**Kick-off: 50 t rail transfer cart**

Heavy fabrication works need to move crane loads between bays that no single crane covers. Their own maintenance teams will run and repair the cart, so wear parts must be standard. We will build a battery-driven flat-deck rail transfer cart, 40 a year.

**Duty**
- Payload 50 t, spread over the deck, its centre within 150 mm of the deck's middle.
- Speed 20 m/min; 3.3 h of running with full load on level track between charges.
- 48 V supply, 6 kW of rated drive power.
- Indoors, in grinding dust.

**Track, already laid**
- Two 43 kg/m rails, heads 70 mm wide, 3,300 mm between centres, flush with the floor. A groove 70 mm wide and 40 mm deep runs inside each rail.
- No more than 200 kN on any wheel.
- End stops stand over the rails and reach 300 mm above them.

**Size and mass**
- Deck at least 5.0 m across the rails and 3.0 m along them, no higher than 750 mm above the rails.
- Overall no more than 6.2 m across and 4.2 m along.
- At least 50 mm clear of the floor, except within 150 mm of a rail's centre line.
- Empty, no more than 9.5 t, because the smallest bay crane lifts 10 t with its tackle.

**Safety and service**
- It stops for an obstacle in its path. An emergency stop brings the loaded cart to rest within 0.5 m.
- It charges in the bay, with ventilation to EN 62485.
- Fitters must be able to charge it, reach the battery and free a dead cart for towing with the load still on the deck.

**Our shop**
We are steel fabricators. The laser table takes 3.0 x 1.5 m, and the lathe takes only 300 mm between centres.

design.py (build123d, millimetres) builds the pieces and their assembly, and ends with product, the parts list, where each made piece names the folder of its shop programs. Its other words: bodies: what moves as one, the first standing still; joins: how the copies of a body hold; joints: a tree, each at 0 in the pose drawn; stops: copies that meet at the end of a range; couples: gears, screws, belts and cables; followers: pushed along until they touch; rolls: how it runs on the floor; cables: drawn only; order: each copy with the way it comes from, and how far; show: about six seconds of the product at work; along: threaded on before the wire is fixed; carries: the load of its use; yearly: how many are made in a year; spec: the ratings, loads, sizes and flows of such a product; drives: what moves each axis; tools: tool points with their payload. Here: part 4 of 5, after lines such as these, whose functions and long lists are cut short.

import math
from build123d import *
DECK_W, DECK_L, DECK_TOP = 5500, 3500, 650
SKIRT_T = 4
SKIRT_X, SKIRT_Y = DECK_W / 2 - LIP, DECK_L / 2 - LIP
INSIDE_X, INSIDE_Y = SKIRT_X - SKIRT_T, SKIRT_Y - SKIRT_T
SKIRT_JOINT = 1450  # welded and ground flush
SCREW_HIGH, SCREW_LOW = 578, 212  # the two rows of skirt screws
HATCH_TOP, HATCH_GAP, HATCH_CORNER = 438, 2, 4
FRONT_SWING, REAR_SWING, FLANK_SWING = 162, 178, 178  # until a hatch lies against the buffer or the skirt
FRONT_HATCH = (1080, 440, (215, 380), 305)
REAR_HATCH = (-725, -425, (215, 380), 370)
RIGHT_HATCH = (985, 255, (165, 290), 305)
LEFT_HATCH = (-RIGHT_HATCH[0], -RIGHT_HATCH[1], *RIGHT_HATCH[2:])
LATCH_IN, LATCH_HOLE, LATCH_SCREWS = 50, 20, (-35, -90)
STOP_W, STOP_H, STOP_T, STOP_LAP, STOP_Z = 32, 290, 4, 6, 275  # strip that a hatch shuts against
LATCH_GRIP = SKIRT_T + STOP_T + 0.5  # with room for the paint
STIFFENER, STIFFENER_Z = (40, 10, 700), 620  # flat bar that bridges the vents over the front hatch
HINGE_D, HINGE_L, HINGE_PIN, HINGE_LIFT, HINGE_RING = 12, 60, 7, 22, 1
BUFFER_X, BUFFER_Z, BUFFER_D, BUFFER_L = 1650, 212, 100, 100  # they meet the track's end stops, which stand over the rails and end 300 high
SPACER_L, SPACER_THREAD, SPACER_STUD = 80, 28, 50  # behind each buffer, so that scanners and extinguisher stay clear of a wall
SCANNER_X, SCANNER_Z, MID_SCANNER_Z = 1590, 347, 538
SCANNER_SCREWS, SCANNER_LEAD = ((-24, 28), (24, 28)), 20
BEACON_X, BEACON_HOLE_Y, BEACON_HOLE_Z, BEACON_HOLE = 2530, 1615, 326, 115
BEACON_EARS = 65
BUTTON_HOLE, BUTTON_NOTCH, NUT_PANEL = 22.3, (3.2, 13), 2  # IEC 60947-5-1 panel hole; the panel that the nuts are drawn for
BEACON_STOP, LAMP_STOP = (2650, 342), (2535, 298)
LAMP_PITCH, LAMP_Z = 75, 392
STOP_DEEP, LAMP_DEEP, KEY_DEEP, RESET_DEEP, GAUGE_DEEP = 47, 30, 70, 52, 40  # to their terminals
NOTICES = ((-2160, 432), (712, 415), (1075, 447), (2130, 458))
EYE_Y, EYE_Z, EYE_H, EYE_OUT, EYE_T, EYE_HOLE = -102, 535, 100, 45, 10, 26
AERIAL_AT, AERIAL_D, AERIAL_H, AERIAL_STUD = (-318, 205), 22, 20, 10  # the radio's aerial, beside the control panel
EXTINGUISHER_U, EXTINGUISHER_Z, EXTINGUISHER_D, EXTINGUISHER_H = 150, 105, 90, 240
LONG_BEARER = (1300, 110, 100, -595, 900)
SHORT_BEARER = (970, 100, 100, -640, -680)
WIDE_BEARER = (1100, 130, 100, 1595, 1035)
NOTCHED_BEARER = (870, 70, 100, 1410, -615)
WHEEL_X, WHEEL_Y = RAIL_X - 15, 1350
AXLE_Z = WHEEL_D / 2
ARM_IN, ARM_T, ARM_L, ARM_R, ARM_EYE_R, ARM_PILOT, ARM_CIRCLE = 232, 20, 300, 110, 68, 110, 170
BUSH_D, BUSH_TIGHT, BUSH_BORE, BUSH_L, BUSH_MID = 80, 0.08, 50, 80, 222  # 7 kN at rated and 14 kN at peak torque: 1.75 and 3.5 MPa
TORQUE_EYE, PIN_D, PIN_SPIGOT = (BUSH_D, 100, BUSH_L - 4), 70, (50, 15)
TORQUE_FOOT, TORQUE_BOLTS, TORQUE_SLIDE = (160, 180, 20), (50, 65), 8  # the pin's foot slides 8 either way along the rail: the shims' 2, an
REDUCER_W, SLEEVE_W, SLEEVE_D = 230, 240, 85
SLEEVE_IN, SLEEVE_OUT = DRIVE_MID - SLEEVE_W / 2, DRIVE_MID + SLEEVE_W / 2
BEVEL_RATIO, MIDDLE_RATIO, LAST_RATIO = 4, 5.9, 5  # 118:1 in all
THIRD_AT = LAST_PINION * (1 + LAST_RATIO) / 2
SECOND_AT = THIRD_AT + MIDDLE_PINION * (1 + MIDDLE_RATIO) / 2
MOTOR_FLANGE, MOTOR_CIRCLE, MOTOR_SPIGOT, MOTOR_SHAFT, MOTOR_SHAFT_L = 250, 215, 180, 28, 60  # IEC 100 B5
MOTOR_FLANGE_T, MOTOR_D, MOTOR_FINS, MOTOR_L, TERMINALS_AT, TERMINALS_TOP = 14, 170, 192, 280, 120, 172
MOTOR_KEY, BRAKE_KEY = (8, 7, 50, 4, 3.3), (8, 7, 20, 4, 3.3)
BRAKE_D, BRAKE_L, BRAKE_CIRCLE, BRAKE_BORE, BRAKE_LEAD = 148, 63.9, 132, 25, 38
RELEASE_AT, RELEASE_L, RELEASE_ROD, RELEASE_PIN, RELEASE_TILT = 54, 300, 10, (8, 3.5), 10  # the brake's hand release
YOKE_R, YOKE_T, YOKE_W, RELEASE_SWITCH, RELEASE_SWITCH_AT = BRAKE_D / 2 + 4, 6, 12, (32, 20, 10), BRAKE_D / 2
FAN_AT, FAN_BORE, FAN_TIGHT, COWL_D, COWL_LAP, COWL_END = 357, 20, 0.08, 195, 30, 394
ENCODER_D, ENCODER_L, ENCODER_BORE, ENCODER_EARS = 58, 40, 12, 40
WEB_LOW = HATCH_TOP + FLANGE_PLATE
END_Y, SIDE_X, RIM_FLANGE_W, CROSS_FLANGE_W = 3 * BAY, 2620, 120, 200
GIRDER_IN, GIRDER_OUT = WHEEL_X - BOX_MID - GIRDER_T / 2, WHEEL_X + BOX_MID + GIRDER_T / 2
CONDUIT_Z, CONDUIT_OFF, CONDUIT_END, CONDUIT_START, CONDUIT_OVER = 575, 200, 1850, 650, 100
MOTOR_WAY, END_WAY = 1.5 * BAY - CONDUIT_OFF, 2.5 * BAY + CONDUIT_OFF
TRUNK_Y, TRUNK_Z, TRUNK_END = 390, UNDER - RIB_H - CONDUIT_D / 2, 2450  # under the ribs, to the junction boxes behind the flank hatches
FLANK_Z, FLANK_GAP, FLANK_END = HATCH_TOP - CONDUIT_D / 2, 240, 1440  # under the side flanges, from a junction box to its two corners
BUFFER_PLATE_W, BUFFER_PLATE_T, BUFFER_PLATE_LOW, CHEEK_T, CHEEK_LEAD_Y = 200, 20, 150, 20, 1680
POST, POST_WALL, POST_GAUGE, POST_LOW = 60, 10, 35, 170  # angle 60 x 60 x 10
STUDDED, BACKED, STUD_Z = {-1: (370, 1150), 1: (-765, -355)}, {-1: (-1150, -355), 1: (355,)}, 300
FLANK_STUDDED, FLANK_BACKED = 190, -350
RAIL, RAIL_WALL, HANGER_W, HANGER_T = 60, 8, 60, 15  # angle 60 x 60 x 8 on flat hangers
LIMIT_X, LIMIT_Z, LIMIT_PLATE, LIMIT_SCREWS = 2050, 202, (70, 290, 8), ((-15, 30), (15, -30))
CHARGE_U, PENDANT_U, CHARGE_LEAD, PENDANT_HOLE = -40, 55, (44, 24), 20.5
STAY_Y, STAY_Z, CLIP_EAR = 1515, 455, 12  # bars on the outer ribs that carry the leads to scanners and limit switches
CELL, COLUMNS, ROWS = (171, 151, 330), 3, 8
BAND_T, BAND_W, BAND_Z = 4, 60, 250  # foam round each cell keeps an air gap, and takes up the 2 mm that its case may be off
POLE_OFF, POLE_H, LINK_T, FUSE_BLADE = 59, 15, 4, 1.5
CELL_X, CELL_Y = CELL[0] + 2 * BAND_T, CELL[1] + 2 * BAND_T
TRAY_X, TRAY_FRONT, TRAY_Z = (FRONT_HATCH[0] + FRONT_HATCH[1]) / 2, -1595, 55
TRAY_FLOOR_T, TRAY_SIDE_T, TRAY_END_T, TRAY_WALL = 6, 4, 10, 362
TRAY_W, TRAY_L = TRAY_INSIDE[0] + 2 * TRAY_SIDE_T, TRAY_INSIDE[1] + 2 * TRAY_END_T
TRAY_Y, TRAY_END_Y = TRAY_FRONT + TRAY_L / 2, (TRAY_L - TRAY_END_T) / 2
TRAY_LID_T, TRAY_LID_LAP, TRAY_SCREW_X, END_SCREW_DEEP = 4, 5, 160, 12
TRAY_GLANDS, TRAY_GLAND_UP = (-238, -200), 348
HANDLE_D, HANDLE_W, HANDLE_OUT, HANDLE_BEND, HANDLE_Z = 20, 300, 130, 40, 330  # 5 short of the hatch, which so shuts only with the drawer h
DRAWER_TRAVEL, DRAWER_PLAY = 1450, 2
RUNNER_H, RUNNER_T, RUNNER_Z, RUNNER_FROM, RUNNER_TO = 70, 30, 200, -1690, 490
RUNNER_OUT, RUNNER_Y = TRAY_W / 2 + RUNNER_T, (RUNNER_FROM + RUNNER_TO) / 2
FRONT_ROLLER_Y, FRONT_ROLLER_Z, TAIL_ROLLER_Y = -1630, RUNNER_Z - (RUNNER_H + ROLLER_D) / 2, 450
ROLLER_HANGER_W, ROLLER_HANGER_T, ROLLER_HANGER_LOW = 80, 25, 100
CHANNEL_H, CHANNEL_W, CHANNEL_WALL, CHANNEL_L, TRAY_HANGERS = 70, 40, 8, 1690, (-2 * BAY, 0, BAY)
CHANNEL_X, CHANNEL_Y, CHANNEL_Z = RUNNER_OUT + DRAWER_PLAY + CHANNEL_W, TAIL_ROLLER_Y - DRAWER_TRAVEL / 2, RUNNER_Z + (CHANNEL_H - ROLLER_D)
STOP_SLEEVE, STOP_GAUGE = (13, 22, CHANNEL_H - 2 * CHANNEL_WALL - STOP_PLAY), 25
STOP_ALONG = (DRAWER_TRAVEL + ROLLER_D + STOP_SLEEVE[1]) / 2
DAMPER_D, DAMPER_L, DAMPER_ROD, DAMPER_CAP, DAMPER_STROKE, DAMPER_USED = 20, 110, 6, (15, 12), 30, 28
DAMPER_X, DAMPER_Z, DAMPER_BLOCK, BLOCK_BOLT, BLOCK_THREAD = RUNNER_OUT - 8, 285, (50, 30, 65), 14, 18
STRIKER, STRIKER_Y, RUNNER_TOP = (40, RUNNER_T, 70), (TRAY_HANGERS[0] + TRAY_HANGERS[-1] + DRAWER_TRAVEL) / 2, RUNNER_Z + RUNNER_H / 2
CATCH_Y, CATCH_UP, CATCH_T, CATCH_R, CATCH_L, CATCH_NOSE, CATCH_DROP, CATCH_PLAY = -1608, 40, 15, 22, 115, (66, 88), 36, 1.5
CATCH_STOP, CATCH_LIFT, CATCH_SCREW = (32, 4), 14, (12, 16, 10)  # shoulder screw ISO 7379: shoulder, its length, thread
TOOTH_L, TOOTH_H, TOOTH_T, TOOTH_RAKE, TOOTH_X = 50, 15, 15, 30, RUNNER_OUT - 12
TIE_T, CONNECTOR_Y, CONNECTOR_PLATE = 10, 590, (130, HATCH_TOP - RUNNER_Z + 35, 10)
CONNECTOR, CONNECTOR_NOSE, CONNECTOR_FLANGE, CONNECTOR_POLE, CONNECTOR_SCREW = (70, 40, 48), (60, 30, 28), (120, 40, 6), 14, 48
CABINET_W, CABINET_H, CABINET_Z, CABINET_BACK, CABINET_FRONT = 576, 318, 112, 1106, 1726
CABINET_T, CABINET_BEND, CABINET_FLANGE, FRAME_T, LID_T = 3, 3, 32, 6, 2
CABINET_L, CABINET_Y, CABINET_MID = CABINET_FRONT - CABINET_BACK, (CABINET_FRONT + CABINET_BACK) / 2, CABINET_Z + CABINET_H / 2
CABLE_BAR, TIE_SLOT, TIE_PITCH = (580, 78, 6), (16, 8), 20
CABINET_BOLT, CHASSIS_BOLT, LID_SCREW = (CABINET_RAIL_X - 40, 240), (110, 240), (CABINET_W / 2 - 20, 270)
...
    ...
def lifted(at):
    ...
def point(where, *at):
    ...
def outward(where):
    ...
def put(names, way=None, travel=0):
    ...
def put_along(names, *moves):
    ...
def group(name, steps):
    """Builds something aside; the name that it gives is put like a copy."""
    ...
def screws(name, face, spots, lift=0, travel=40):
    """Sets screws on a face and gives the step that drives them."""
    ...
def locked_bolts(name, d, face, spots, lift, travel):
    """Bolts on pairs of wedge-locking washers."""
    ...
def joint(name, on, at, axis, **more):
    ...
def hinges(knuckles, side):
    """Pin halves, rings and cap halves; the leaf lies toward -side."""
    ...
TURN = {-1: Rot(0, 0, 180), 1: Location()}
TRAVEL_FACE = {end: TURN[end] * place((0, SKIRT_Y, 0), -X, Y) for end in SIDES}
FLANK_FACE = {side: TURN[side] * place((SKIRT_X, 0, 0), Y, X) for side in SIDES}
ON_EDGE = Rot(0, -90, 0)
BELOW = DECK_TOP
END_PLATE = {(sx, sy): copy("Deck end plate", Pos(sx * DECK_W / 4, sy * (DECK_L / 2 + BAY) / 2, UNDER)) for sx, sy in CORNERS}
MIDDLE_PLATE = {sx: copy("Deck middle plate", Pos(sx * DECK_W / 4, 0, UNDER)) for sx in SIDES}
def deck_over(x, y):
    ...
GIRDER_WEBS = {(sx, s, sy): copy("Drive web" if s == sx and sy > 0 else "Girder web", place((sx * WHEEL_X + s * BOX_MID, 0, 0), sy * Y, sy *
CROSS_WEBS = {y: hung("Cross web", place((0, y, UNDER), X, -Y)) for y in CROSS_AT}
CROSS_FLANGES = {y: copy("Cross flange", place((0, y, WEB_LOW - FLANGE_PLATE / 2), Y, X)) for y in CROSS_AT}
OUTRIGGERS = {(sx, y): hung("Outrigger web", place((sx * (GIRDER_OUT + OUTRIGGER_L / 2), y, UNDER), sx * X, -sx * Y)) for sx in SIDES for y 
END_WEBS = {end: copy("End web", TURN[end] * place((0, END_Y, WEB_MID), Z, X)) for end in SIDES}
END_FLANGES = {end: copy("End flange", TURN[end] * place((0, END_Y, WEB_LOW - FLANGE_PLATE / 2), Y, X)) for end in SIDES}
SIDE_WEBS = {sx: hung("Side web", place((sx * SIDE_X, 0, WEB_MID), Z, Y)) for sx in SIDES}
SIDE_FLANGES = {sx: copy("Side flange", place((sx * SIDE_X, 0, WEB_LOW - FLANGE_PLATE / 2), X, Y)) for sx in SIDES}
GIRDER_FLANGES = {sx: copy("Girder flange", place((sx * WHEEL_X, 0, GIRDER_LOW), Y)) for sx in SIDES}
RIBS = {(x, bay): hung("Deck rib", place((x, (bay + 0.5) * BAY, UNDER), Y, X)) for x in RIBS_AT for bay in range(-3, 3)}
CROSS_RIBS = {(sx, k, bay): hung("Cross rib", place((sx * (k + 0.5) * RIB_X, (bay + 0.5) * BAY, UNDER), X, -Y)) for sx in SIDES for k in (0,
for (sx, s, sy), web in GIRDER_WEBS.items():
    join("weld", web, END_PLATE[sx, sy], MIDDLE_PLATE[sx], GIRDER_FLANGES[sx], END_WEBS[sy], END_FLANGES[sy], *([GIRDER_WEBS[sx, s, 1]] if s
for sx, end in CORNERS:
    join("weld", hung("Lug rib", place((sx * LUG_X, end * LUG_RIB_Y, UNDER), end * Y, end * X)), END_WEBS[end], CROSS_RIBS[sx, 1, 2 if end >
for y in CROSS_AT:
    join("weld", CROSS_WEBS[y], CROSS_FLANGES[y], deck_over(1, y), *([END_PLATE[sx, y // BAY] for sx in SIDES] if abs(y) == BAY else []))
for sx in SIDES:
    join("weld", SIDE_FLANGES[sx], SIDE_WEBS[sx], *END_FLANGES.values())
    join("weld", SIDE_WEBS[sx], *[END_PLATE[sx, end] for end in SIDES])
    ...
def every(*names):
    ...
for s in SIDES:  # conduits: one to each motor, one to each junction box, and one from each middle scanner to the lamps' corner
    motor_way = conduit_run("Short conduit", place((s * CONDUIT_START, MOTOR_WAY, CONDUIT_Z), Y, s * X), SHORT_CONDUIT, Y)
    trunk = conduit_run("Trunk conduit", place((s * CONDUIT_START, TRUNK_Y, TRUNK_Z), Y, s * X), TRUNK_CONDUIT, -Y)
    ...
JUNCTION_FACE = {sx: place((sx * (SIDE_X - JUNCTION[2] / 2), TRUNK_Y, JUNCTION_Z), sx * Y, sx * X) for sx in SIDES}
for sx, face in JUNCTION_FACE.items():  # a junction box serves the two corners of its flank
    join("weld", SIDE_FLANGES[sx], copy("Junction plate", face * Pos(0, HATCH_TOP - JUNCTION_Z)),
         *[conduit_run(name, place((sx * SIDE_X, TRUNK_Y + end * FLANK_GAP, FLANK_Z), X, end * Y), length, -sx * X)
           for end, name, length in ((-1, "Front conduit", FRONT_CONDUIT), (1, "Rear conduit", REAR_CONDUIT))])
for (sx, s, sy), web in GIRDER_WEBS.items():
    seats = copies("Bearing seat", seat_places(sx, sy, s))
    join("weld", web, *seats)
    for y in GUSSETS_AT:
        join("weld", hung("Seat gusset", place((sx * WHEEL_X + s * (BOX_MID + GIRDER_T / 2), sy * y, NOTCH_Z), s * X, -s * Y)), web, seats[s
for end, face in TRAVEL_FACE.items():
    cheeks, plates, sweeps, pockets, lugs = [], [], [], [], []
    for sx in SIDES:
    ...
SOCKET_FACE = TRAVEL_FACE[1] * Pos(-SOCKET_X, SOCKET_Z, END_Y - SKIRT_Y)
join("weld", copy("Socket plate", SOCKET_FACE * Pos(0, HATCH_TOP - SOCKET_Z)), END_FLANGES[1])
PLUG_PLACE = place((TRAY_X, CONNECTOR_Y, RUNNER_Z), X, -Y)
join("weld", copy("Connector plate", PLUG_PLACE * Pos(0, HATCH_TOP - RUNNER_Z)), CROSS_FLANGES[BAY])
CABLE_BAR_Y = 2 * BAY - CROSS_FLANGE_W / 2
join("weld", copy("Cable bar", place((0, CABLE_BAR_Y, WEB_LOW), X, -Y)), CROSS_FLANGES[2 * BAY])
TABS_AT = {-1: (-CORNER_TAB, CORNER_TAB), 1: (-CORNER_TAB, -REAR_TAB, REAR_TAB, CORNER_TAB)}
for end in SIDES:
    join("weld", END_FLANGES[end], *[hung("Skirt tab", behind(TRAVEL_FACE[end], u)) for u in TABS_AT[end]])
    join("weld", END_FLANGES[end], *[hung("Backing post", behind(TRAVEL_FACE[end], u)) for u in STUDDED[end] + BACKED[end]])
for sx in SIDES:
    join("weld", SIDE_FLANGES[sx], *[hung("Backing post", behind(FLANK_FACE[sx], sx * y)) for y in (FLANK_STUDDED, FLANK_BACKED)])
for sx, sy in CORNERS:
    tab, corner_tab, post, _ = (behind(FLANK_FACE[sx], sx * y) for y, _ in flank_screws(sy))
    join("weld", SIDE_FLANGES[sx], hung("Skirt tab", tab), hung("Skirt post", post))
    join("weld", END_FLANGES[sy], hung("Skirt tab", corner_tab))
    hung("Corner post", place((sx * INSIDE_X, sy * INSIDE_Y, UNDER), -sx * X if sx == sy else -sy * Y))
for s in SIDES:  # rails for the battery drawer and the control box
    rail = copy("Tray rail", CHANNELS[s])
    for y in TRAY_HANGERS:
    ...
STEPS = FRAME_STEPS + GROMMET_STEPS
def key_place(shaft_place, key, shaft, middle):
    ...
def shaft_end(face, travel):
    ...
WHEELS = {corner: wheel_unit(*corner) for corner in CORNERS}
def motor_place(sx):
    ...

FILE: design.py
def drive_unit(sx):
    side, wheel, out = SIDE_NAME[sx], WHEELS[sx, 1][0], sx * X
    motor = motor_place(sx)
    gearbox, brake, tail = motor * MOTOR_FACE.location.inverse(), motor * Pos(0, 0, MOTOR_L), motor * Pos(0, 0, COWL_END)
    case, output = copy("Reducer case", gearbox), copy("Reducer output", place(gearbox.position, Z, X))
    third, second = copy("Reducer third shaft", gearbox * Pos(THIRD_AT, 0)), copy("Reducer second shaft", gearbox * Pos(SECOND_AT, 0))
    pinion, stator, rotor = copy("Reducer input", motor), copy("Motor stator", motor), copy("Motor rotor", motor)
    keys = [copy("Motor key", key_place(motor, MOTOR_KEY, MOTOR_SHAFT, MOTOR_KEY_AT)), copy("Brake key", key_place(motor, BRAKE_KEY, BRAKE_BORE, BRAKE_KEY_AT))]
    disc, fan, hub = copy("Brake disc", brake), copy("Motor fan", motor * Pos(0, 0, FAN_AT)), copy("Encoder hub", tail)
    pivot = brake * Pos(0, 0, RELEASE_AT) * Rot(0, 0, 90 - 90 * sx)
    coil, release = copy("Brake coil", brake), copy("Brake lever", pivot)  # the lever looks toward the flank hatch; locked over, it lets a dead cart be towed
    switch = copy("Brake switch", pivot * Pos(0, 0, BRAKE_L - RELEASE_AT))  # and it then opens the stop chain
    BODIES[f"{side} brake release"] = [release]
    joint(f"{side} brake release", "frame", pivot.position, sx * Z, range=[0, RELEASE_TILT], holds_by=[release, coil])
    join("press", fan, rotor)
    join("clamp", hub, rotor)
    motor_set = group(f"{side} motor", [
        put([stator, rotor]), put(keys, outward(key_place(motor, MOTOR_KEY, MOTOR_SHAFT, 0)), 150),
        put([disc, copy("Brake plate", brake), coil, release, switch], -Y, 200), screws("Brake screw", brake, BRAKE_HOLES, BRAKE_L, 200),
        put(fan, -Y, 100), put(copy("Motor cowl", motor), -Y, 200),
        *[screws("Button screw M5x10", motor * spot, [(0, 0)]) for spot in round_the_cowl(COWL_D / 2)],
        put([copy("Encoder body", tail), hub], -Y, 60), screws("Button screw M4x6", tail, grid(ENCODER_EARS, 0), 3, 60)])
    lever = place((sx * (WHEEL_X + ARM_IN + ARM_T / 2), WHEEL_Y, AXLE_Z), -Y, -out)
    seat = lever * Pos(ARM_L, 0, ARM_IN + ARM_T / 2 - BUSH_MID)
    arm, eye, bush = copy("Torque arm", lever), copy("Torque eye", seat * Pos(0, 0, -TORQUE_EYE[2] / 2)), copy("Torque bush", seat)
    join("weld", eye, arm)
    join("press", bush, eye)
    drive = group(f"{side} drive", [
        put([case, output, third, second, pinion]), put(group(f"{side} torque arm", [put(arm), put(eye, -out, BUSH_L), put(bush, -out, BUSH_L + 10)]), -out, 60), *locked_bolts("Arm bolt", 16, lever, ARM_HOLES, ARM_T / 2, 60),
        put(motor_set, -Y, 100), *locked_bolts("Motor screw", 12, motor, MOTOR_HOLES, MOTOR_FLANGE_T, 450)])
    fixing = shaft_end(place((sx * (WHEEL_X + SLEEVE_OUT), WHEEL_Y, AXLE_Z), Z, out), 80)
    web = place((sx * GIRDER_OUT, WHEEL_Y - ARM_L, AXLE_Z), Y, out)
    foot, pin = copy("Torque foot", web), copy("Torque pin", web * Pos(0, 0, TORQUE_FOOT[2] - PIN_SPIGOT[1]))
    join("weld", pin, foot)
    STEPS.extend([put_along(group(f"{side} torque pin", [put(foot), put(pin, out, 40)]), 40 * out, -400 * Z), screws("Slot washer", web, grid(*TORQUE_BOLTS), TORQUE_FOOT[2], 60),
                  screws("Arm bolt", web, grid(*TORQUE_BOLTS), TORQUE_FOOT[2] + SLOT_WASHER[2], 60), put_along(drive, (SLEEVE_W + 40) * out, -500 * Z), *fixing])
    BODIES[wheel] += [output, *[c for step in fixing for c in step["put"]]]
    leader, gear = wheel, output
    for name, parts, at, axis, ratio in ((f"{side} third shaft", [third], point(gearbox, THIRD_AT, 0), X, -LAST_RATIO),
                                         (f"{side} second shaft", [second], point(gearbox, SECOND_AT, 0), X, -MIDDLE_RATIO),
                                         (f"{side} rotor", [pinion, rotor, *keys, disc, fan, hub], motor.position, Y, -BEVEL_RATIO)):
        BODIES[name] = parts
        joint(name, "frame", at, axis)
        COUPLES.append({"follows": name, "drive": leader, "ratio": ratio, "between": [parts[0], gear], "unit": True})
        leader, gear = name, parts[0]
    return {"joint": wheel, "by": [stator, rotor], "rated": 2100, "peak": 4200, "speed": 76, "brake": True}


DRIVES = [drive_unit(sx) for sx in SIDES]

# ---- Battery drawer. With the front hatch open and the catch lifted, it rolls out until the whole tray stands clear of the deck, and unplugs itself as it goes.
# The cells are linked row by row in a meander, with the fuse in its middle; both ends lie in the left column.
DRAWER, TRAY = "battery drawer", Pos(TRAY_X, TRAY_Y, TRAY_Z + TRAY_FLOOR_T)
POLES, LAST_POLE = TRAY * Pos(0, 0, CELL[2] + POLE_H), CELL_XS[-1] + POLE_OFF
LINKS_AT = [(x + CELL_X / 2, y) for y in CELL_YS for x in CELL_XS[:-1]]
FUSE_AT = LINKS_AT.pop(len(LINKS_AT) // 2)
FUSE_POLES = [(FUSE_AT[0] + s * SHORT_LINK / 2, FUSE_AT[1]) for s in SIDES]
LUGS = [POLES * Pos(-LAST_POLE, y) for y in (CELL_YS[0], CELL_YS[-1])]
TRAY_OUTLETS = [TRAY * place((x, TRAY_L / 2, TRAY_GLAND_UP), X, Y) for x in TRAY_GLANDS[::-1]]
SOCKET_PLACE = place((TRAY_X, RUNNER_TO, RUNNER_Z), -X, Y)
GLAND_NAME = {size: f"Gland M{sizes[0]}" for size, sizes in GLAND.items()}


def roller(name, on, face, wall):
    """A cam follower with its stud through a wall: its ring, and the steps that fit it and its nut."""
    stud, outer, nut = copy("Roller stud", face), copy("Roller ring", face), copy("Roller nut", face * OVER * Pos(0, 0, wall))
    BODIES[name] = [outer]
    joint(name, on, face.position, X)
    return outer, [put([stud, outer], outward(face), 60), put(nut, -outward(face), 40)]


floor = copy("Tray floor", TRAY * Pos(0, 0, -TRAY_FLOOR_T))
ends = [copy(name, TRAY * place((0, s * TRAY_END_Y, 0), X, -Y)) for s, name in zip(SIDES, ("Tray end", "Tray back"))]
handle, tie = copy("Tray handle", Pos(TRAY_X, TRAY_FRONT, HANDLE_Z)), copy("Tray tie", place((TRAY_X, RUNNER_TO - TIE_T / 2, RUNNER_Z), Z, X))
join("weld", floor, *ends)
join("weld", handle, ends[0])
drawer_steps, TAIL_ROLLERS, STRIKERS = [put(floor), put(ends, Z, 50), put(handle, -Y, 50)], {}, {}
JOINTS.append({"name": DRAWER, "type": "slide", "on": "frame", "moves": DRAWER, "at": lifted((TRAY_X, TAIL_ROLLER_Y, RUNNER_Z)), "axis": numbers(-Y), "range": [0, DRAWER_TRAVEL],
               "after": {"front latch": 90, "front hatch": FRONT_SWING, "drawer catch": CATCH_LIFT}})
for s in SIDES:
    wall = copy("Tray side", TRAY * place((s * (TRAY_W - TRAY_SIDE_T) / 2, 0, 0), Y, X))
    runner = copy("Tray runner", place((TRAY_X + s * (RUNNER_OUT - RUNNER_T / 2), RUNNER_Y, RUNNER_Z), Z, Y))
    join("weld", wall, floor, *ends, runner)
    STRIKERS[s] = copy("Tray striker", place((TRAY_X + s * (RUNNER_OUT - RUNNER_T / 2), STRIKER_Y, RUNNER_TOP + STRIKER[2] / 2), Y))
    join("weld", runner, tie, STRIKERS[s])
    drawer_steps += [put(wall, s * X, 50), put(runner, s * X, 50), put(STRIKERS[s], Z, 50)]
HOME_TIP, OUT_TIP = (CATCH_Y - math.sqrt(r ** 2 - (CATCH_UP - TOOTH_H) ** 2) for r in CATCH_NOSE)
teeth = copies("Catch tooth", [place((TRAY_X + TOOTH_X, y + way * CATCH_PLAY, RUNNER_TOP), way * Y, way * X) for y, way in ((HOME_TIP, 1), (OUT_TIP + DRAWER_TRAVEL, -1))])
join("weld", runner, *teeth)
drawer_steps += [put(tie, Z, 100), put(teeth, Z, 400)]
for s in SIDES:
    TAIL_ROLLERS[s], fitting = roller(f"{SIDE_NAME[s]} tail roller", DRAWER, place((TRAY_X + s * RUNNER_OUT, TAIL_ROLLER_Y, RUNNER_Z), Z, s * X), RUNNER_T)
    drawer_steps += fitting
for k, (x, y) in enumerate(CELLS_AT, 1):
    cell, band = copy("Cell", TRAY * Pos(x, y)), copy("Cell band", TRAY * Pos(x, y, BAND_Z))
    join("glue", band, cell)
    join("rests", cell, floor)
    drawer_steps.append(put(group(f"cell {k}", [put(cell), {**put(band), "in_place": "wound"}]), Z, 400))
copy("Battery fuse", POLES * Pos(*FUSE_AT))
copies("Short link", [POLES * Pos(*at) for at in LINKS_AT])
copies("Long link", [POLES * place(((-1) ** k * LAST_POLE, y + CELL_Y / 2, 0), Y) for k, y in enumerate(CELL_YS[:-1])])
copies("Cable lug", LUGS)
drawer_steps += [put(every("Battery fuse", "Short link", "Long link", "Cable lug"), Z, 40), screws("Hex bolt M8x12", POLES, FUSE_POLES, FUSE_BLADE),
                 screws("Flange bolt M8x16", POLES, [at for x, y in CELLS_AT for s in SIDES if (at := (x + s * POLE_OFF, y)) not in FUSE_POLES], LINK_T),
                 put(copies(GLAND_NAME["medium"], TRAY_OUTLETS), Y, 40), put(copy("Battery socket", SOCKET_PLACE), Y, 40),
                 screws("Flange bolt M6x16", SOCKET_PLACE, grid(CONNECTOR_SCREW, 0), CONNECTOR_FLANGE[2], 80),
                 put(copy("Tray lid", TRAY * Pos(0, 0, TRAY_WALL)), Z, 40), screws("Button screw M5x12", TRAY, TRAY_SCREWS, TRAY_WALL + TRAY_LID_T)]
BODIES[DRAWER] = [*every("Cell", "Cell band"), *[c for step in drawer_steps for c in step["put"] if c[0] != "@" and c not in TAIL_ROLLERS.values()]]
STEPS += [put_along(copy("Battery plug", PLUG_PLACE), -40 * Y, -BELOW * Z), screws("Flange bolt M6x16", PLUG_PLACE, grid(CONNECTOR_SCREW, 0), CONNECTOR_FLANGE[2], 80),
          put_along(group("battery", drawer_steps), -(DRAWER_TRAVEL + 170) * Y, -BELOW * Z)]  # it is lifted in front of its channels, and pushed into them
for s in SIDES:
    face = place((TRAY_X + s * (RUNNER_OUT + DRAWER_PLAY), FRONT_ROLLER_Y, FRONT_ROLLER_Z), Z, -s * X)
    STEPS += roller(f"{SIDE_NAME[s]} front roller", "frame", face, ROLLER_HANGER_T)[1]
    for end, reached in ((-1, DRAWER_TRAVEL), (1, 0)):  # a sleeve on a bolt stops each tail roller at either end
        stop = Pos(TRAY_X + s * (CHANNEL_X - STOP_GAUGE), CHANNEL_Y + end * STOP_ALONG, CHANNEL_Z)
        tube = copy("Stop sleeve", stop * Pos(0, 0, CHANNEL_WALL - CHANNEL_H / 2))
        STOPS.append({"joint": DRAWER, "at": reached, "between": [TAIL_ROLLERS[s], tube]})
        STEPS += [put_along(tube, end * 130 * Y, -BELOW * Z), screws("Stop bolt", stop, [(0, 0)], CHANNEL_H / 2, 100), screws("Stop bolt nut", stop * OVER, [(0, 0)], CHANNEL_H / 2)]
    for end, y, pushed in ((-1, TRAY_HANGERS[0], 0), (1, TRAY_HANGERS[-1], DAMPER_USED)):  # and a damper meets the striker before that
        name, reached = f"{END_NAME[end]} {SIDE_NAME[s]} damper", STRIKER_Y + min(end, 0) * DRAWER_TRAVEL + end * STRIKER[0] / 2
        nose = place((TRAY_X + s * DAMPER_X, reached + end * (DAMPER_TIP - DAMPER_USED), DAMPER_Z), X, -end * Y)
        seat = place((TRAY_X + s * BLOCK_X, y, DAMPER_Z), Z, s * X)
        block, body, rod = copy("Damper block", seat), copy("Damper body", nose), copy("Damper rod", nose * Pos(0, 0, -pushed))
        nut = copy("Damper nut", place((TRAY_X + s * DAMPER_X, y + end * DAMPER_BLOCK[1] / 2, DAMPER_Z), Z, end * Y))
        BODIES[name] = [rod]
        joint(name, "frame", nose.position, end * Y, type="slide", range=[-pushed, DAMPER_STROKE - pushed])
        FOLLOWERS.append({"joint": name, "between": [rod, STRIKERS[s]], "toward": -1})
        STEPS += [put_along(group(name, [put(block), put([body, rod], end * Y, 2 * DAMPER_L), put(nut, end * Y, DAMPER_L)]), end * 170 * Y, s * 100 * X, -BELOW * Z),
                  screws("Block bolt", seat, grid(BLOCK_BOLT, 0), DAMPER_BLOCK[2] / 2 + HANGER_T, 60)]
CATCH_FACE = place((TRAY_X + RUNNER_OUT + DRAWER_PLAY, CATCH_Y, RUNNER_TOP + CATCH_UP), -Y, -X)
catch, catch_stop = copy("Drawer catch", CATCH_FACE * Pos(0, 0, (CATCH_SCREW[1] - CATCH_T) / 2)), screws("Socket screw M6x12", CATCH_FACE, [CATCH_STOP], 0, 60)
BODIES["drawer catch"] = [catch]
joint("drawer catch", "frame", CATCH_FACE.position, -X, range=[0, CATCH_LIFT], holds_by="hand")
STOPS.append({"joint": "drawer catch", "at": 0, "between": [catch, *catch_stop["put"]]})
STEPS += [put(catch, -Y, 200), screws("Catch screw", CATCH_FACE, [(0, 0)], 0, 60), catch_stop]

# ---- Control box. It is wired on the bench with its lid off, and is then bolted in for good: it is serviced through its door, and no cable outside it moves.
CABINET = Pos(0, CABINET_Y, CABINET_Z)
CHASSIS_TOP, CABINET_UNDER = Pos(0, CABINET_Y, CHASSIS_Z), CABINET * OVER
BACK_FACE, PANEL_FACE = place((0, CABINET_BACK - CABINET_T, CABINET_MID), X, -Y), place((0, CABINET_FRONT + FRAME_T + PANEL[2], CABINET_MID), -X, Y)
BOARD_PLACE = CHASSIS_TOP * Pos(*BOARD_AT, STANDOFF)
DOOR, FRAME_FACE, HINGE_AXIS = "control door", PANEL_FACE * Pos(0, 0, -PANEL[2]), Location((0, 0, HINGE_D / 2), (-90, 0, 0))
ISOLATOR, KEY_SWITCH, RESET, GAUGE, LOCK = FRAME_FACE * Pos(*ISOLATOR_AT), *(PANEL_FACE * Pos(*at) for at in (KEY_AT, RESET_AT, GAUGE_AT, LOCK_AT))
UNITS = {"Motor controller": CONTROLLERS, "Main contactor": [CONTACTOR], "Fuse block": [FUSE], "Converter": [CONVERTER], "Radio receiver": [RECEIVER], "Terminal row": [TERMINALS],
         "Safety relay": [SAFETY]}
for name, units in UNITS.items():
    copies(name, [CHASSIS_TOP * Pos(*unit[:2]) for unit in units])
shell, back, rim = copy("Cabinet body", CABINET), copy("Cabinet back", BACK_FACE), copy("Cabinet frame", FRAME_FACE * Pos(0, 0, -FRAME_T))
join("weld", shell, back, rim)
panel = copy("Control panel", PANEL_FACE)
lid_nuts = copies("Clinch nut", [CABINET * Pos(x, y, CABINET_H - CABINET_T) * OVER for x, y in LID_HOLES])
bracket_nuts = copies("Clinch nut", [PANEL_FACE * Pos(u, up, -PANEL[2]) * OVER for u, up in BRACKET_HOLES])
join("press", shell, *lid_nuts)
join("press", panel, *bracket_nuts)
box_glands = []
for size, spots in GLANDS.items():
    entries = [BACK_FACE * Pos(x, z - CABINET_MID) for x, z in spots]
    box_glands += copies(GLAND_NAME[size], entries)
    copies(GLAND_NAME[size] + " nut", entries)
door_knuckles = [FRAME_FACE * Pos((PANEL[0] + HINGE_D) / 2, s * DOOR_HINGES) * HINGE_AXIS for s in SIDES]
door_pins, door_rings, door_caps = hinges(door_knuckles, 1)
join("weld", rim, *door_pins)
join("weld", panel, *door_caps)
lock_core, lock_cam, lock_screw = copy("Door lock core", LOCK), copy("Door lock cam", LOCK), screws("Button screw M4x6", LOCK * OVER, [(0, 0)], LOCK_GRIP + LOCK_CAM[2])
door_steps = [  # the door is hung and painted bare, and gets its switches afterwards
    put([copy("Key switch head", KEY_SWITCH), copy("Key switch lock", KEY_SWITCH * Rot(0, 0, 45)), copy("Reset barrel", RESET), copy("Reset button", RESET),
         copy("Battery gauge", GAUGE), copy("Door lock body", LOCK), lock_core], Y, 60),
    put_along([copy("Key switch nut", KEY_SWITCH * Pos(0, 0, NUT_PANEL - PANEL[2])), copy("Reset nut", RESET * Pos(0, 0, NUT_PANEL - PANEL[2])),
               copy("Gauge nut", GAUGE), copy("Door lock nut", LOCK)], -50 * Y, CABINET_H * Z),
    put_along([copy("Key switch contacts", KEY_SWITCH), copy("Reset contacts", RESET)], -30 * Y, CABINET_H * Z)]
PANEL_SET = group("control panel", [put(panel), put(bracket_nuts, -Y, 20)])
BODIES["key switch"], BODIES["reset"], BODIES["door lock"] = every("Key switch lock"), every("Reset button"), [lock_core, lock_cam, *lock_screw["put"]]
BODIES[DOOR] = [panel, *bracket_nuts, *door_caps, *[c for step in door_steps for c in step["put"] if c not in (*BODIES["key switch"], *BODIES["reset"], lock_core)]]
joint(DOOR, "frame", door_knuckles[0].position, Z, range=[0, DOOR_SWING], after={"door lock": 90}, holds_by="hand")
STOPS.append({"joint": DOOR, "at": 0, "between": [panel, rim]})
joint("door lock", DOOR, LOCK.position, Y, range=[0, 90], holds_by=every("Door lock core", "Door lock body"))
joint("reset", DOOR, RESET.position, -Y, type="slide", range=[0, 4])
joint("key switch", DOOR, KEY_SWITCH.position, Y, range=[-90, 0], holds_by=every("Key switch lock", "Key switch head"))
CONTROL_BOX = group("control box", [
    put(shell), put(lid_nuts, -Z, 20), put(back, -Y, 30), put(rim, Y, 30), put(PANEL_SET, Y, 100), put(door_pins + door_rings + door_caps, Y, 30),
    {**put_along(copy("Chassis plate", CHASSIS_TOP), 28 * X, 400 * Z), "turn": {"at": lifted((-CHASSIS[0] / 2, CABINET_Y, CHASSIS_Z - CHASSIS[2])), "axis": [0, -1, 0], "angle": 30}},
    screws("Flange bolt M6x12", CABINET_UNDER, grid(*CHASSIS_BOLT)), put(every(*UNITS), Z, 350), screws("Socket screw M5x12", CHASSIS_TOP, UNIT_HOLES, UNIT_FOOT, 350),
    screws("Standoff", CHASSIS_TOP, STANDOFFS, 0, 350), put(copy("Interlock board", BOARD_PLACE), Z, 350), screws("Socket screw M3x6", CHASSIS_TOP, STANDOFFS, STANDOFF + BOARD[2], 350),
    put(box_glands, -Y, 40),
    *[put_along(nut, 25 * Y, -x / 10 * X, CABINET_H * Z) for size, spots in GLANDS.items() for nut, (x, _) in zip(every(GLAND_NAME[size] + " nut"), spots)],
    put_along(copy("Isolator body", ISOLATOR), -30 * Y, CABINET_H * Z), screws("Button screw M5x12", ISOLATOR, grid(0, ISOLATOR_SCREW)), put(copy("Isolator knob", ISOLATOR), Y, 40),
    *door_steps, put_along(lock_cam, -20 * Y, -30 * X, CABINET_H * Z), lock_screw,
    put(copy("Cabinet lid", CABINET * Pos(0, 0, CABINET_H)), Z, 30), screws("Button screw M5x8", CABINET, LID_HOLES, CABINET_H + LID_T)])
BODIES["isolator"] = every("Isolator knob")
joint("isolator", "frame", ISOLATOR.position, Y, range=[0, 90], holds_by=every("Isolator knob", "Isolator body"))

# ---- Junction boxes, beacons, limit switches and sockets
BEACON_PLACE = Pos(BEACON_X, END_Y, HATCH_TOP) * OVER
LIMIT_PLACE = place((LIMIT_X, END_Y, LIMIT_Z), Y, X)  # its lever swings along the rails
for sx, face in JUNCTION_FACE.items():
    STEPS += [put(copy("Junction box", face), sx * X, 200), screws("Flange bolt M6x12", face, JUNCTION_SCREWS, 5, 200)]
for turn in TURN.values():
    STEPS += [put([copy("Beacon base", turn * BEACON_PLACE), copy("Beacon lens", turn * BEACON_PLACE)], -Z, 450), screws("Flange bolt M6x16", turn * BEACON_PLACE, grid(BEACON_EARS, 0), 5, 450),
              put(copy("Limit switch", turn * LIMIT_PLACE), -Z, 300), screws("Socket screw M5x45", turn * LIMIT_PLACE, LIMIT_SCREWS, 38, 200)]
    for s in SIDES:
        stay, spots = turn * place((s * STAY_X, STAY_Y, CLIP_EAR), X, -Y), [(0, z) for z in CLIPPED]
        STEPS += [screws("Cable clip", stay, spots), screws("Button screw M5x8", stay, spots, 2)]
CHARGE_PLACE, PENDANT_PLACE = SOCKET_FACE * Pos(CHARGE_U, 0), SOCKET_FACE * Pos(PENDANT_U, 0)
STEPS += [put([copy("Charging socket", CHARGE_PLACE), copy("Pendant socket", PENDANT_PLACE)], Y, 200), screws("Flange bolt M6x12", CHARGE_PLACE, grid(42, 0), 5, 200),
          put(copy("Pendant nut", PENDANT_PLACE), -Y, 40), put(CONTROL_BOX, Y, 750), screws("Flange bolt M6x20", CABINET_UNDER, CABINET_BOLTS, RAIL_WALL, 120)]


# ---- Skirts: each side is welded up from its panels, gets its hatch and buttons, and is bolted on
def hatch_set(name, face, hatch, hinge_panel, latch_panel, swing):
    """Hangs a hatch and gives the steps that do it."""
    out, side, title = outward(face), hinge_side(hatch), f"{name} hatch"
    leaf, strip = copy(title.capitalize(), face), copy("Hatch stop", face * Pos(hatch[1] + side * (STOP_LAP - STOP_W / 2), STOP_Z, -SKIRT_T))
    knuckles = [face * Pos(hatch[0], z) * HINGE_AXIS for z in hatch[2]]
    pins, rings, caps = hinges(knuckles, side)
    join("weld", hinge_panel, *pins)
    join("weld", leaf, *caps)
    join("weld", latch_panel, strip)
    lock = face * Pos(*latch_place(hatch))
    housing, handle, cam = copy("Latch housing", lock), copy("Latch handle", lock), copy("Latch cam", lock * Rot(0, 0, 90 + 90 * side))
    fixing = screws("Button screw M4x10", lock * Rot(0, 180, 0), [(0, down) for down in LATCH_SCREWS], SKIRT_T)
    cam_bolt = screws("Cam bolt", lock * OVER, [(0, 0)], LATCH_GRIP + 4)
    BODIES[title], BODIES[f"{name} latch"] = [leaf, *caps, housing, *fixing["put"]], [handle, cam, *cam_bolt["put"]]
    joint(title, "frame", knuckles[0].position, side * Z, range=[0, swing], after={f"{name} latch": 90}, holds_by="hand")
    joint(f"{name} latch", title, lock.position, side * out, range=[0, 90], holds_by=[handle, housing])
    STOPS.append({"joint": title, "at": 0, "between": [leaf, strip]})
    return [put(strip, -out, 30), put(leaf, out, 30), put(pins + rings + caps, out, 30), put([housing, handle], out, 40), fixing, put(cam, -out, 30), cam_bolt]


def studs(panel, face, places):
    """The steps that weld studs to a skirt's back, and that put their nuts behind the posts."""
    spots, inward = [face * Pos(u, STUD_Z, -SKIRT_T) * OVER for u in places], -outward(face)
    welded = copies("Weld stud", spots)
    join("weld", panel, *welded)
    return put(welded, inward, 30), put_along(copies("Stud nut", [spot * Pos(0, 0, POST_WALL) for spot in spots]), 30 * inward, -BELOW * Z)


def panel_fitting(front, nut, face, spots, behind_nut=None):
    """Buttons or lamps go in from outside and get their nuts from behind."""
    places, out = [face * Pos(*spot) for spot in spots], outward(face)
    steps = [put([c for name in front for c in copies(name, places)], out, 50), put(copies(nut, [where * Pos(0, 0, NUT_PANEL - SKIRT_T) for where in places]), -out, 50)]
    return steps + ([put(copies(behind_nut, places), -out, 50)] if behind_nut else [])


AERIAL = TRAVEL_FACE[1] * Pos(*AERIAL_AT)
STOP_SPOTS = [(-BEACON_STOP[0], BEACON_STOP[1]), LAMP_STOP]

LAMP_SPOTS = [(LAMP_STOP[0] + k * LAMP_PITCH, LAMP_Z) for k in (-1, 0, 1)]
for sx, face in FLANK_FACE.items():
    name, out = SIDE_NAME[sx], outward(face)
    front, rear = (copy(f"{name.capitalize()} {end} skirt", face) for end in END_NAME.values())
    eye = copy("Flank eye", face * Pos(sx * EYE_Y, EYE_Z) * ON_EDGE)
    join("weld", front, rear, eye)
    stud_step, nut_step = studs(front, face, [sx * FLANK_STUDDED])
    side = group(f"{name} skirt", [put(front), put(rear, out, 30), put(eye, out, 30), stud_step, *hatch_set(name, face, RIGHT_HATCH if sx > 0 else LEFT_HATCH, rear, front, FLANK_SWING)])
    STEPS += [put(side, out, 100), screws("Skirt screw", face, [(sx * y, z) for end in SIDES for y, z in flank_screws(end)]), nut_step]
for end, face in TRAVEL_FACE.items():
    name, out = END_NAME[end], outward(face)
    middle, beacon_panel, lamp_panel = copy(f"{name.capitalize()} skirt", face), copy("Beacon skirt", face), copy("Lamp skirt", face)
    join("weld", middle, beacon_panel, lamp_panel)
    hatch, swing = (FRONT_HATCH, FRONT_SWING) if end < 0 else (REAR_HATCH, REAR_SWING)
    stiffeners = copies("Skirt stiffener", [face * Pos(TRAY_X, STIFFENER_Z, -SKIRT_T - STIFFENER[0] / 2) * ON_EDGE] if end < 0 else [])
    join("weld", middle, *stiffeners)
    stud_step, nut_step = studs(middle, face, STUDDED[end])
    side = group(f"{name} skirt", [put(middle), put([beacon_panel, lamp_panel], out, 30), stud_step, *[put(bar, -out, 60) for bar in stiffeners], *hatch_set(name, face, hatch, middle, middle, swing),
                                   *panel_fitting(("Stop body", "Stop head"), "Stop nut", face, STOP_SPOTS, "Stop contacts"),
                                   *panel_fitting(("Lamp bezel", "Lamp lens"), "Lamp nut", face, LAMP_SPOTS),
                                   *([put(copy("Aerial", AERIAL), out, 30), put(copy("Aerial nut", AERIAL), -out, 30)] if end > 0 else [])])
    scanners = [face * Pos(-SCANNER_X, SCANNER_Z), face * Pos(0, MID_SCANNER_Z, -SKIRT_T), face * Pos(SCANNER_X, SCANNER_Z)]
    STEPS += [put(side, out, 150), nut_step,
              screws("Skirt screw", face, [*[(u, SCREW_HIGH) for u in (*TABS_AT[end], -SCANNER_X, SCANNER_X)], *[(s * (INSIDE_X - POST_GAUGE), SCREW_LOW) for s in SIDES]], 0, 80),
              *[screws(part, face, [(s * BUFFER_X, BUFFER_Z) for s in SIDES], lift, 100)
                for part, lift in (("Spacer stud", SPACER_STUD - BUFFER_PLATE_T - SKIRT_T), ("Buffer spacer", 0), ("Buffer", SPACER_L))],
              put(copies("Scanner housing", scanners) + copies("Scanner window", scanners), out, 120),
              *[screws("Socket screw M5x20", scanner, SCANNER_SCREWS, 6, 130) for scanner in scanners]]
    if end > 0:
        for u, z in NOTICES:
            holder = [copy(part, face * Pos(u, z)) for part in ("Notice frame", "Notice face")]
            join("magnet", holder[0], middle if abs(u) < SKIRT_JOINT else lamp_panel if u > 0 else beacon_panel)
            STEPS.append(put(holder, out, 120))

for bezel, lens in zip(every("Lamp bezel", "Beacon base"), every("Lamp lens", "Beacon lens")):
    join("glue", lens, bezel)  # fixed there by their maker
for k, (head, body) in enumerate(zip(every("Stop head"), every("Stop body"))):
    end, spot = SIDES[k // 2], STOP_SPOTS[k % 2]
    name = f"{END_NAME[end]} {SIDE_NAME[-end if spot[0] > 0 else end]} stop"
    BODIES[name] = [head]
    joint(name, "frame", point(TRAVEL_FACE[end], *spot), -end * Y, type="slide", range=[0, 5], holds_by=[head, body])  # it latches, and a twist frees it

BOTTLE = Pos(-EXTINGUISHER_U, PANEL_FACE.position.Y + EXTINGUISHER_D / 2 + 6, EXTINGUISHER_Z) * TURN[-1]
bracket, bottle = copy("Extinguisher bracket", BOTTLE), copy("Extinguisher bottle", BOTTLE)
join("rests", bottle, bracket)
head = [copy(part, BOTTLE * Rot(0, 0, 180)) for part in ("Extinguisher valve", "Extinguisher hose")]
bracket_screws = screws("Button screw M5x8", PANEL_FACE, BRACKET_HOLES, 3, 150)
BODIES[DOOR] += [bracket, *bracket_screws["put"], bottle, *head]
STEPS += [put(bracket, Y, 150), bracket_screws, put_along([bottle, *head], 105 * Z, 200 * Y)]

BEARERS = {"Long bearer": LONG_BEARER, "Short bearer": SHORT_BEARER, "Wide bearer": WIDE_BEARER, "Notched bearer": NOTCHED_BEARER}
for name, (length, _, _, x, y) in BEARERS.items():
    join("rests", copy(name, place((x, y, DECK_TOP), -X, Y)), *{deck_over(x, y + s * length / 2) for s in SIDES})
STEPS.append(put(every(*BEARERS), Z, 200))
ORDER += STEPS


# ================================================================ Cables. Their ties, and the plugs and lugs at their ends, are left off
CABLES = []
POWER, MOTOR_CABLE, TRUNK_CABLE, CHARGE_CABLE, SIGNAL, WIRE, THIN = 12, 20, 12, 9, 7, 5, 3  # outside diameters


def lead(d, *corners, finish="black rubber", body="frame", on_door=0):
    """A cable along straight runs between corners, bent to a radius of three and a half diameters. on_door: how many of its first points swing with the control box's door."""
    corners = [Vector(c) for c in corners]
    ways = [(b - a).normalized() for a, b in zip(corners, corners[1:])]
    through = [(corners[0], ways[0])]
    for corner, before, after in zip(corners[1:], ways, ways[1:]):
        reach = 3.5 * d * math.tan(math.radians(before.get_angle(after)) / 2)
        through += [(corner - before * reach, before), (corner + after * reach, after)]
    through.append((corners[-1], ways[-1]))
    CABLES.append({"d": d, "finish": finish, "through": [[DOOR if k < on_door else body, lifted(at), numbers(way)] for k, (at, way) in enumerate(through)]})


def at_height(at, z):
    return Vector(at.X, at.Y, z)


def arch(d, a, b, z, *between, **more):
    """From one upright terminal to another at the height z."""
    lead(d, a, at_height(a, z), *[(x, y, z) for x, y in between], at_height(b, z), b, **more)


def posts_of(unit, case, posts):
    return {name: point(CHASSIS_TOP, unit[0] + x, unit[1] + y, case[2] + height) for name, (x, y, _, height) in posts.items()}


def gland(spot, y, side=1):
    """A point on the line through a gland in the box's back wall."""
    return Vector(side * spot[0], y, spot[1])


def tied(d, spot, top, side=1):
    """Out through a gland, under the cable bar, and up its face to the height top."""
    rise = gland(spot, CABLE_BAR_Y - CABLE_BAR[2] - d / 2, side)
    return [rise, at_height(rise, top)]


RED, GREY = {"finish": "red plastic"}, {"finish": "grey plastic"}
CONTROLS = {s: posts_of(unit, CONTROLLER_CASE, CONTROLLER_POSTS) for s, unit in zip(SIDES, CONTROLLERS)}
SWITCHED, FUSED = posts_of(CONTACTOR, CONTACTOR_CASE, CONTACTOR_POSTS), posts_of(FUSE, FUSE_CASE, FUSE_POSTS)
CONVERTED, RECEIVED = posts_of(CONVERTER, CONVERTER_CASE, CONVERTER_POSTS), posts_of(RECEIVER, RECEIVER_CASE, RECEIVER_POSTS)
ROW, GUARD = posts_of(TERMINALS, TERMINALS_CASE, TERMINALS_POSTS), posts_of(SAFETY, SAFETY_CASE, SAFETY_POSTS)
PLUG = {name: point(BOARD_PLACE, x, y, BOARD[2] + PLUG_H) for name, (x, y, _) in BOARD_PLUGS.items()}
LIVE_STUD, SWITCHED_STUD = (point(ISOLATOR, s * ISOLATOR_STUD, 0, -ISOLATOR_DEEP) for s in SIDES)

# Battery pair: in the drawer from the cells to its socket, and on the frame from the plug to the fuse block and the controllers
for s, lug, outlet, spot, post, turn_in, more in ((1, LUGS[0], TRAY_OUTLETS[0].position, PLUS_GLAND, FUSED["battery"], 1420, RED),
                                                  (-1, LUGS[1], TRAY_OUTLETS[1].position, MINUS_GLAND, CONTROLS[1]["minus"], 1270, {})):
    start, x, z = point(lug, 0, LUG_END, LUG_AXIS), TRAY_X - TRAY_W / 2 + POWER / 2, RUNNER_Z + s * 8
    socket, plug = (point(where, k * s * CONNECTOR_POLE, CONNECTOR[1] / 2, CONNECTOR[2] / 2) for where, k in ((SOCKET_PLACE, -1), (PLUG_PLACE, 1)))
    across = [start + 15 * Y, (outlet.X, start.Y + 100, outlet.Z)] if s > 0 else [start + 5 * Y, outlet - 15 * Y]
    over = RUNNER_Z + 115 + s * 10
    lead(POWER, start, *across, outlet + 100 * Y, at_height(outlet + 100 * Y, z), (x, 0, z), (x, 300, z), (socket.X, 420, over), at_height(socket, over), socket, body=DRAWER, **more)
    lead(POWER, post, at_height(post, spot[1]), gland(spot, turn_in), *tied(POWER, spot, 463), (spot[0], 830, 463), (spot[0], 740, 410), (spot[0], 610 - s * 10, 410), (560, 610 - s * 10, 410),
         (660, plug.Y, over), at_height(plug, over), plug, **more)
pilots = point(PLUG_PLACE, -CONNECTOR[0] / 2, 0, CONNECTOR[2] / 2)
lead(SIGNAL, ROW["drawer"], at_height(ROW["drawer"], LOW_ROW), gland(DRAWER_GLAND, 1500), *tied(SIGNAL, DRAWER_GLAND, 463), (DRAWER_GLAND[0], 830, 463), (DRAWER_GLAND[0], 740, 410),
     (DRAWER_GLAND[0], 580, 410), (520, 580, 410), (600, pilots.Y, pilots.Z), pilots, **GREY)

# Inside the control box
for stud, post in ((LIVE_STUD, FUSED["isolator"]), (SWITCHED_STUD, FUSED["in"])):
    lead(POWER, stud, (stud.X, post.Y, stud.Z), at_height(post, 225), post, **RED)
arch(POWER, FUSED["drive"], SWITCHED["in"], 279, (226, 1440), **RED)
arch(POWER, SWITCHED["out"], CONTROLS[1]["plus"], 279, **RED)
arch(POWER, CONTROLS[-1]["plus"], CONTROLS[1]["plus"], 260, (-170, 1465), (100, 1465), **RED)
arch(POWER, CONTROLS[-1]["minus"], CONTROLS[1]["minus"], 322, (0, 1385))
arch(WIRE, FUSED["control"], CONVERTED["plus"], 200, (110, 1520), (-130, 1500), **RED)
arch(WIRE, CONTROLS[-1]["minus"], CONVERTED["minus"], 240)
arch(SIGNAL, CONVERTED["out"], PLUG["supply"], 215)
arch(WIRE, SWITCHED["coil"], PLUG["contactor"], 245, (-50, 1320), (-50, 1420))
arch(WIRE, SWITCHED["mirror"], GUARD["mirror"], 275, (-110, 1420), (-205, 1500), **GREY)
arch(SIGNAL, GUARD["checks"], PLUG["checks"], 280, (-150, 1540))
arch(SIGNAL, GUARD["board"], PLUG["safety"], 268)
arch(SIGNAL, GUARD["chain"], ROW["chain"], 268, **GREY)
arch(SIGNAL, PLUG["field"], ROW["board"], 200)
arch(SIGNAL, RECEIVED["out"], ROW["pendant"], 215, (55, 1310), (55, 1540))
arch(WIRE, ROW["speed"], CONTROLS[1]["speed"], 240, (80, 1540), (165, 1480), **GREY)
arch(WIRE, CONTROLS[-1]["bus"], CONTROLS[1]["bus"], 228, (-60, 1180), (190, 1180), **GREY)

# From the door: key and reset run along its back to the hinges, and all three leads then hang in a loose loop, which is long enough for the door's whole swing
DOOR_BACK, LOOP_X = CABINET_FRONT - 12, 26 - CABINET_W / 2
for d, start, z, y, post in ((SIGNAL, point(KEY_SWITCH, 0, 0, -KEY_DEEP), 316, 1545, ROW["key"]), (WIRE, point(RESET, 0, 0, -RESET_DEEP), 306, 1560, GUARD["reset"])):
    lead(d, start, start - 30 * Y, at_height(start - 30 * Y, z), (start.X - 60, DOOR_BACK, z), (LOOP_X, DOOR_BACK, z), (LOOP_X, y, z), (post.X, y, z), at_height(post, z), post, on_door=9, **GREY)
dial = point(GAUGE, 0, 0, -GAUGE_DEEP)
lead(WIRE, dial, (dial.X, 1450, dial.Z), (dial.X, 1450, 230), at_height(CONVERTED["gauge"], 230), CONVERTED["gauge"], on_door=1, **GREY)

for s in SIDES:  # motor, encoder, brake and command of each drive
    motor, control, side = motor_place(s), CONTROLS[s], SIDE_NAME[s]
    box, plug, coil = point(motor, 0, TERMINALS_TOP, TERMINALS_AT), point(motor, 0, ENCODER_D / 2 + 12, COWL_END + ENCODER_L / 2), point(motor, 0, BRAKE_D / 2, MOTOR_L + BRAKE_LEAD)
    thick, thin, level = MOTOR_WAY - 7, MOTOR_WAY + 10, MOTOR_L + BRAKE_L + RELEASE_SWITCH[2] / 2
    lead(MOTOR_CABLE, control["motor"], at_height(control["motor"], LOW_ROW), *tied(MOTOR_CABLE, MOTOR_GLAND, 475, s), (s * 470, 770, 475), (s * 470, thick, CONDUIT_Z),
         (box.X, thick, CONDUIT_Z), at_height(box, CONDUIT_Z), box, finish="orange plastic")
    lead(SIGNAL, control["encoder"], at_height(control["encoder"], HIGH_ROW), gland(ENCODER_GLAND, 1190, s), *tied(SIGNAL, ENCODER_GLAND, 475, s), (s * 540, 780, 475),
         (s * 540, thin, CONDUIT_Z + 8), (s * 1920, thin, CONDUIT_Z + 8), (s * 1920, 670, 500), (s * 1920, 670, 375), at_height(plug, 375), plug, **GREY)
    lead(SIGNAL, PLUG[f"{side} brake"], at_height(PLUG[f"{side} brake"], 205), (s * BRAKE_GLAND[0], 1410, 205), gland(BRAKE_GLAND, 1410, s), *tied(SIGNAL, BRAKE_GLAND, 475, s), (s * 580, 790, 475),
         (s * 580, thin, CONDUIT_Z - 8), (s * 1885, thin, CONDUIT_Z - 8), (s * 1885, 725, 500), (s * 1885, 725, 405), at_height(coil, 405), coil)
    lead(THIN, *[point(motor, s * x, y, z) for x, y, z in ((RELEASE_SWITCH_AT, RELEASE_SWITCH[1] / 2, level), (RELEASE_SWITCH_AT, 45, level), (20, 88, level),
                                                           (20, 88, MOTOR_L + BRAKE_LEAD), (17, 72, MOTOR_L + BRAKE_LEAD))])  # the release switch joins the brake's cable at the coil
    arch(SIGNAL, control["signal"], PLUG[f"{side} controller"], 235, (s * 75, 1335), **GREY)

# Charging socket, its pilot switch, the pendant socket and the aerial, round the outside of the box
for k, (d, spot, socket, inside, more) in enumerate((
        (CHARGE_CABLE, CHARGE_GLANDS[0], point(CHARGE_PLACE, -14, 0, 0), [FUSED["charge"], at_height(FUSED["charge"], HIGH_ROW), gland(CHARGE_GLANDS[0], 1450)], RED),
        (SIGNAL, PILOT_GLAND, CHARGE_PLACE.position, [ROW["pilot"], at_height(ROW["pilot"], LOW_ROW), gland(PILOT_GLAND, 1500)], GREY),
        (CHARGE_CABLE, CHARGE_GLANDS[1], point(CHARGE_PLACE, 14, 0, 0), [CONTROLS[1]["minus"], at_height(CONTROLS[1]["minus"], HIGH_ROW), gland(CHARGE_GLANDS[1], 1320)], {}),
        (CHARGE_CABLE, PENDANT_GLAND, point(PENDANT_PLACE, 0, 0, -22), [ROW["pendant"], at_height(ROW["pendant"], LOW_ROW), gland(PENDANT_GLAND, 1500)], GREY),
        (WIRE, AERIAL_GLAND, point(AERIAL, 0, 0, -12), [RECEIVED["aerial"], at_height(RECEIVED["aerial"], 240), (AERIAL_GLAND[0], 1220, 260), gland(AERIAL_GLAND, 1180)], {}))):
    y, z = 860 + 14 * k, 425
    lead(d, *inside, *tied(d, spot, z), (spot[0], y, z), (socket.X, y, z), (socket.X, 1200, z), (socket.X, 1450, socket.Z), socket, **more)

for s, spot in zip(SIDES, TRUNK_GLANDS):  # trunks to the junction boxes, each with a drip loop
    post, entry, drop = ROW[SIDE_NAME[s]], point(JUNCTION_FACE[s], 0, -JUNCTION[1] / 2 - 24, JUNCTION[2] / 2), Vector(s * (TRUNK_END + 60), TRUNK_Y, TRUNK_Z)
    lead(TRUNK_CABLE, post, at_height(post, LOW_ROW), gland(spot, 1500), *tied(TRUNK_CABLE, spot, 463), (spot[0], 830, 463), (spot[0], 740, 410), (spot[0], TRUNK_Y, 410),
         (s * 300, TRUNK_Y, TRUNK_Z), drop, at_height(drop, 190), at_height(entry, 190), entry, **GREY)

for end, turn in TURN.items():  # from the junction boxes to the fittings of an end, given for the rear
    face, stay, low, high = TRAVEL_FACE[1], STAY_Y - 5, *CLIPPED

    def from_box(s, out, up, y, *rest):
        """From a gland in the box's end, through the conduit to the corner on side s, and on to y."""
        x, z = s * (SIDE_X + out * JUNCTION_PORT), FLANK_Z + up * JUNCTION_PORT
        port = Vector(x, end * TRUNK_Y + JUNCTION[0] / 2 + 20, JUNCTION_Z + up * JUNCTION_PORT)
        rise = [port, port + (30 - 8 * up) * Y, at_height(port + (90 - 8 * up) * Y, z)]
        lead(SIGNAL, *[point(turn, *Vector(c)) for c in (*rise, (x, y, z), *rest)], **GREY)

    for s in SIDES:
        scanner = Vector(s * SCANNER_X, SKIRT_Y, SCANNER_Z)
        from_box(s, -1, -1, stay, (s * 2450, stay, low), (s * 1885, stay, low), (s * 1885, CHEEK_LEAD_Y, low), (scanner.X, CHEEK_LEAD_Y, low), scanner)
    beacon, limit = point(BEACON_PLACE, 0, 52, HATCH_TOP - BEACON_LEAD_Z), point(LIMIT_PLACE, 0, 56, 19)
    beacon_stop, lamp_stop = (point(face, *spot, -STOP_DEEP) for spot in STOP_SPOTS)
    lamps = [point(face, *spot, -LAMP_DEEP) for spot in LAMP_SPOTS]
    from_box(1, -1, 1, stay, (2450, stay, high), (limit.X, stay, high), at_height(limit, high), limit)
    from_box(1, 1, 1, stay + 25, (beacon.X, stay + 25, beacon.Z), beacon)
    from_box(1, 1, -1, END_Y - 60, beacon_stop - 50 * Y, beacon_stop)
    from_box(-1, 1, -1, END_Y - 60, lamp_stop - 50 * Y, lamp_stop)
    from_box(-1, 1, 1, END_Y - 40, lamps[1] - 70 * Y, lamps[1])
    from_box(-1, -1, 1, stay, (-2450, stay, high), (-2130, stay, high), (-2130, stay, WEB_LOW + 20), (-2130, END_WAY, CONDUIT_Z), (MID_LEAD_X - 90, END_WAY, CONDUIT_Z),
             (MID_LEAD_X, END_WAY, MID_LEAD_Z), (MID_LEAD_X, CHEEK_LEAD_Y, MID_LEAD_Z), (0, CHEEK_LEAD_Y, MID_SCANNER_Z), point(face, 0, MID_SCANNER_Z, -SKIRT_T))
    for k, lamp in zip((1, -1), lamps[::2]):
        lead(WIRE, *[point(turn, *c) for c in (lamps[1] + 6.5 * k * X, lamps[1] + 6.5 * k * X - 40 * Y, lamp - 40 * Y, lamp)], **GREY)


def placed(piece, name):
    return [where * piece for where in PLACES[name]]

if __name__ == "__main__":
    assembly = Compound(children=[
        *placed(make_deck_end_plate(), "Deck end plate"),  # Deck end plate
        *placed(make_deck_middle_plate(), "Deck middle plate"),  # Deck middle plate
        *placed(make_lifting_lug(), "Lifting lug"),  # Lifting lug
        *placed(make_flank_eye(), "Flank eye"),  # Flank eye
        *placed(make_beacon_skirt(), "Beacon skirt"),  # Beacon skirt
        *placed(make_lamp_skirt(), "Lamp skirt"),  # Lamp skirt
        *placed(make_front_skirt(), "Front skirt"),  # Front skirt
        *placed(make_rear_skirt(), "Rear skirt"),  # Rear skirt
        *placed(make_left_front_skirt(), "Left front skirt"),  # Left front skirt
        *placed(make_left_rear_skirt(), "Left rear skirt"),  # Left rear skirt
        *placed(make_right_front_skirt(), "Right front skirt"),  # Right front skirt
        *placed(make_right_rear_skirt(), "Right rear skirt"),  # Right rear skirt
        *placed(make_front_hatch(), "Front hatch"),  # Front hatch
        *placed(make_rear_hatch(), "Rear hatch"),  # Rear hatch
        *placed(make_left_hatch(), "Left hatch"),  # Left hatch
        *placed(make_right_hatch(), "Right hatch"),  # Right hatch
        *placed(make_hatch_stop(), "Hatch stop"),  # Hatch stop
        *placed(make_lug_pocket(), "Lug pocket"),  # Lug pocket
        *placed(make_skirt_stiffener(), "Skirt stiffener"),  # Skirt stiffener
        *placed(make_girder_web(), "Girder web"),  # Girder web
        *placed(make_drive_web(), "Drive web"),  # Drive web
        *placed(make_girder_flange(), "Girder flange"),  # Girder flange
        *placed(make_diaphragm(), "Diaphragm"),  # Diaphragm
        *placed(make_cross_web(), "Cross web"),  # Cross web
        *placed(make_cross_flange(), "Cross flange"),  # Cross flange
        *placed(make_outrigger_web(), "Outrigger web"),  # Outrigger web
        *placed(make_outrigger_flange(), "Outrigger flange"),  # Outrigger flange
        *placed(make_end_web(), "End web"),  # End web
        *placed(make_end_flange(), "End flange"),  # End flange
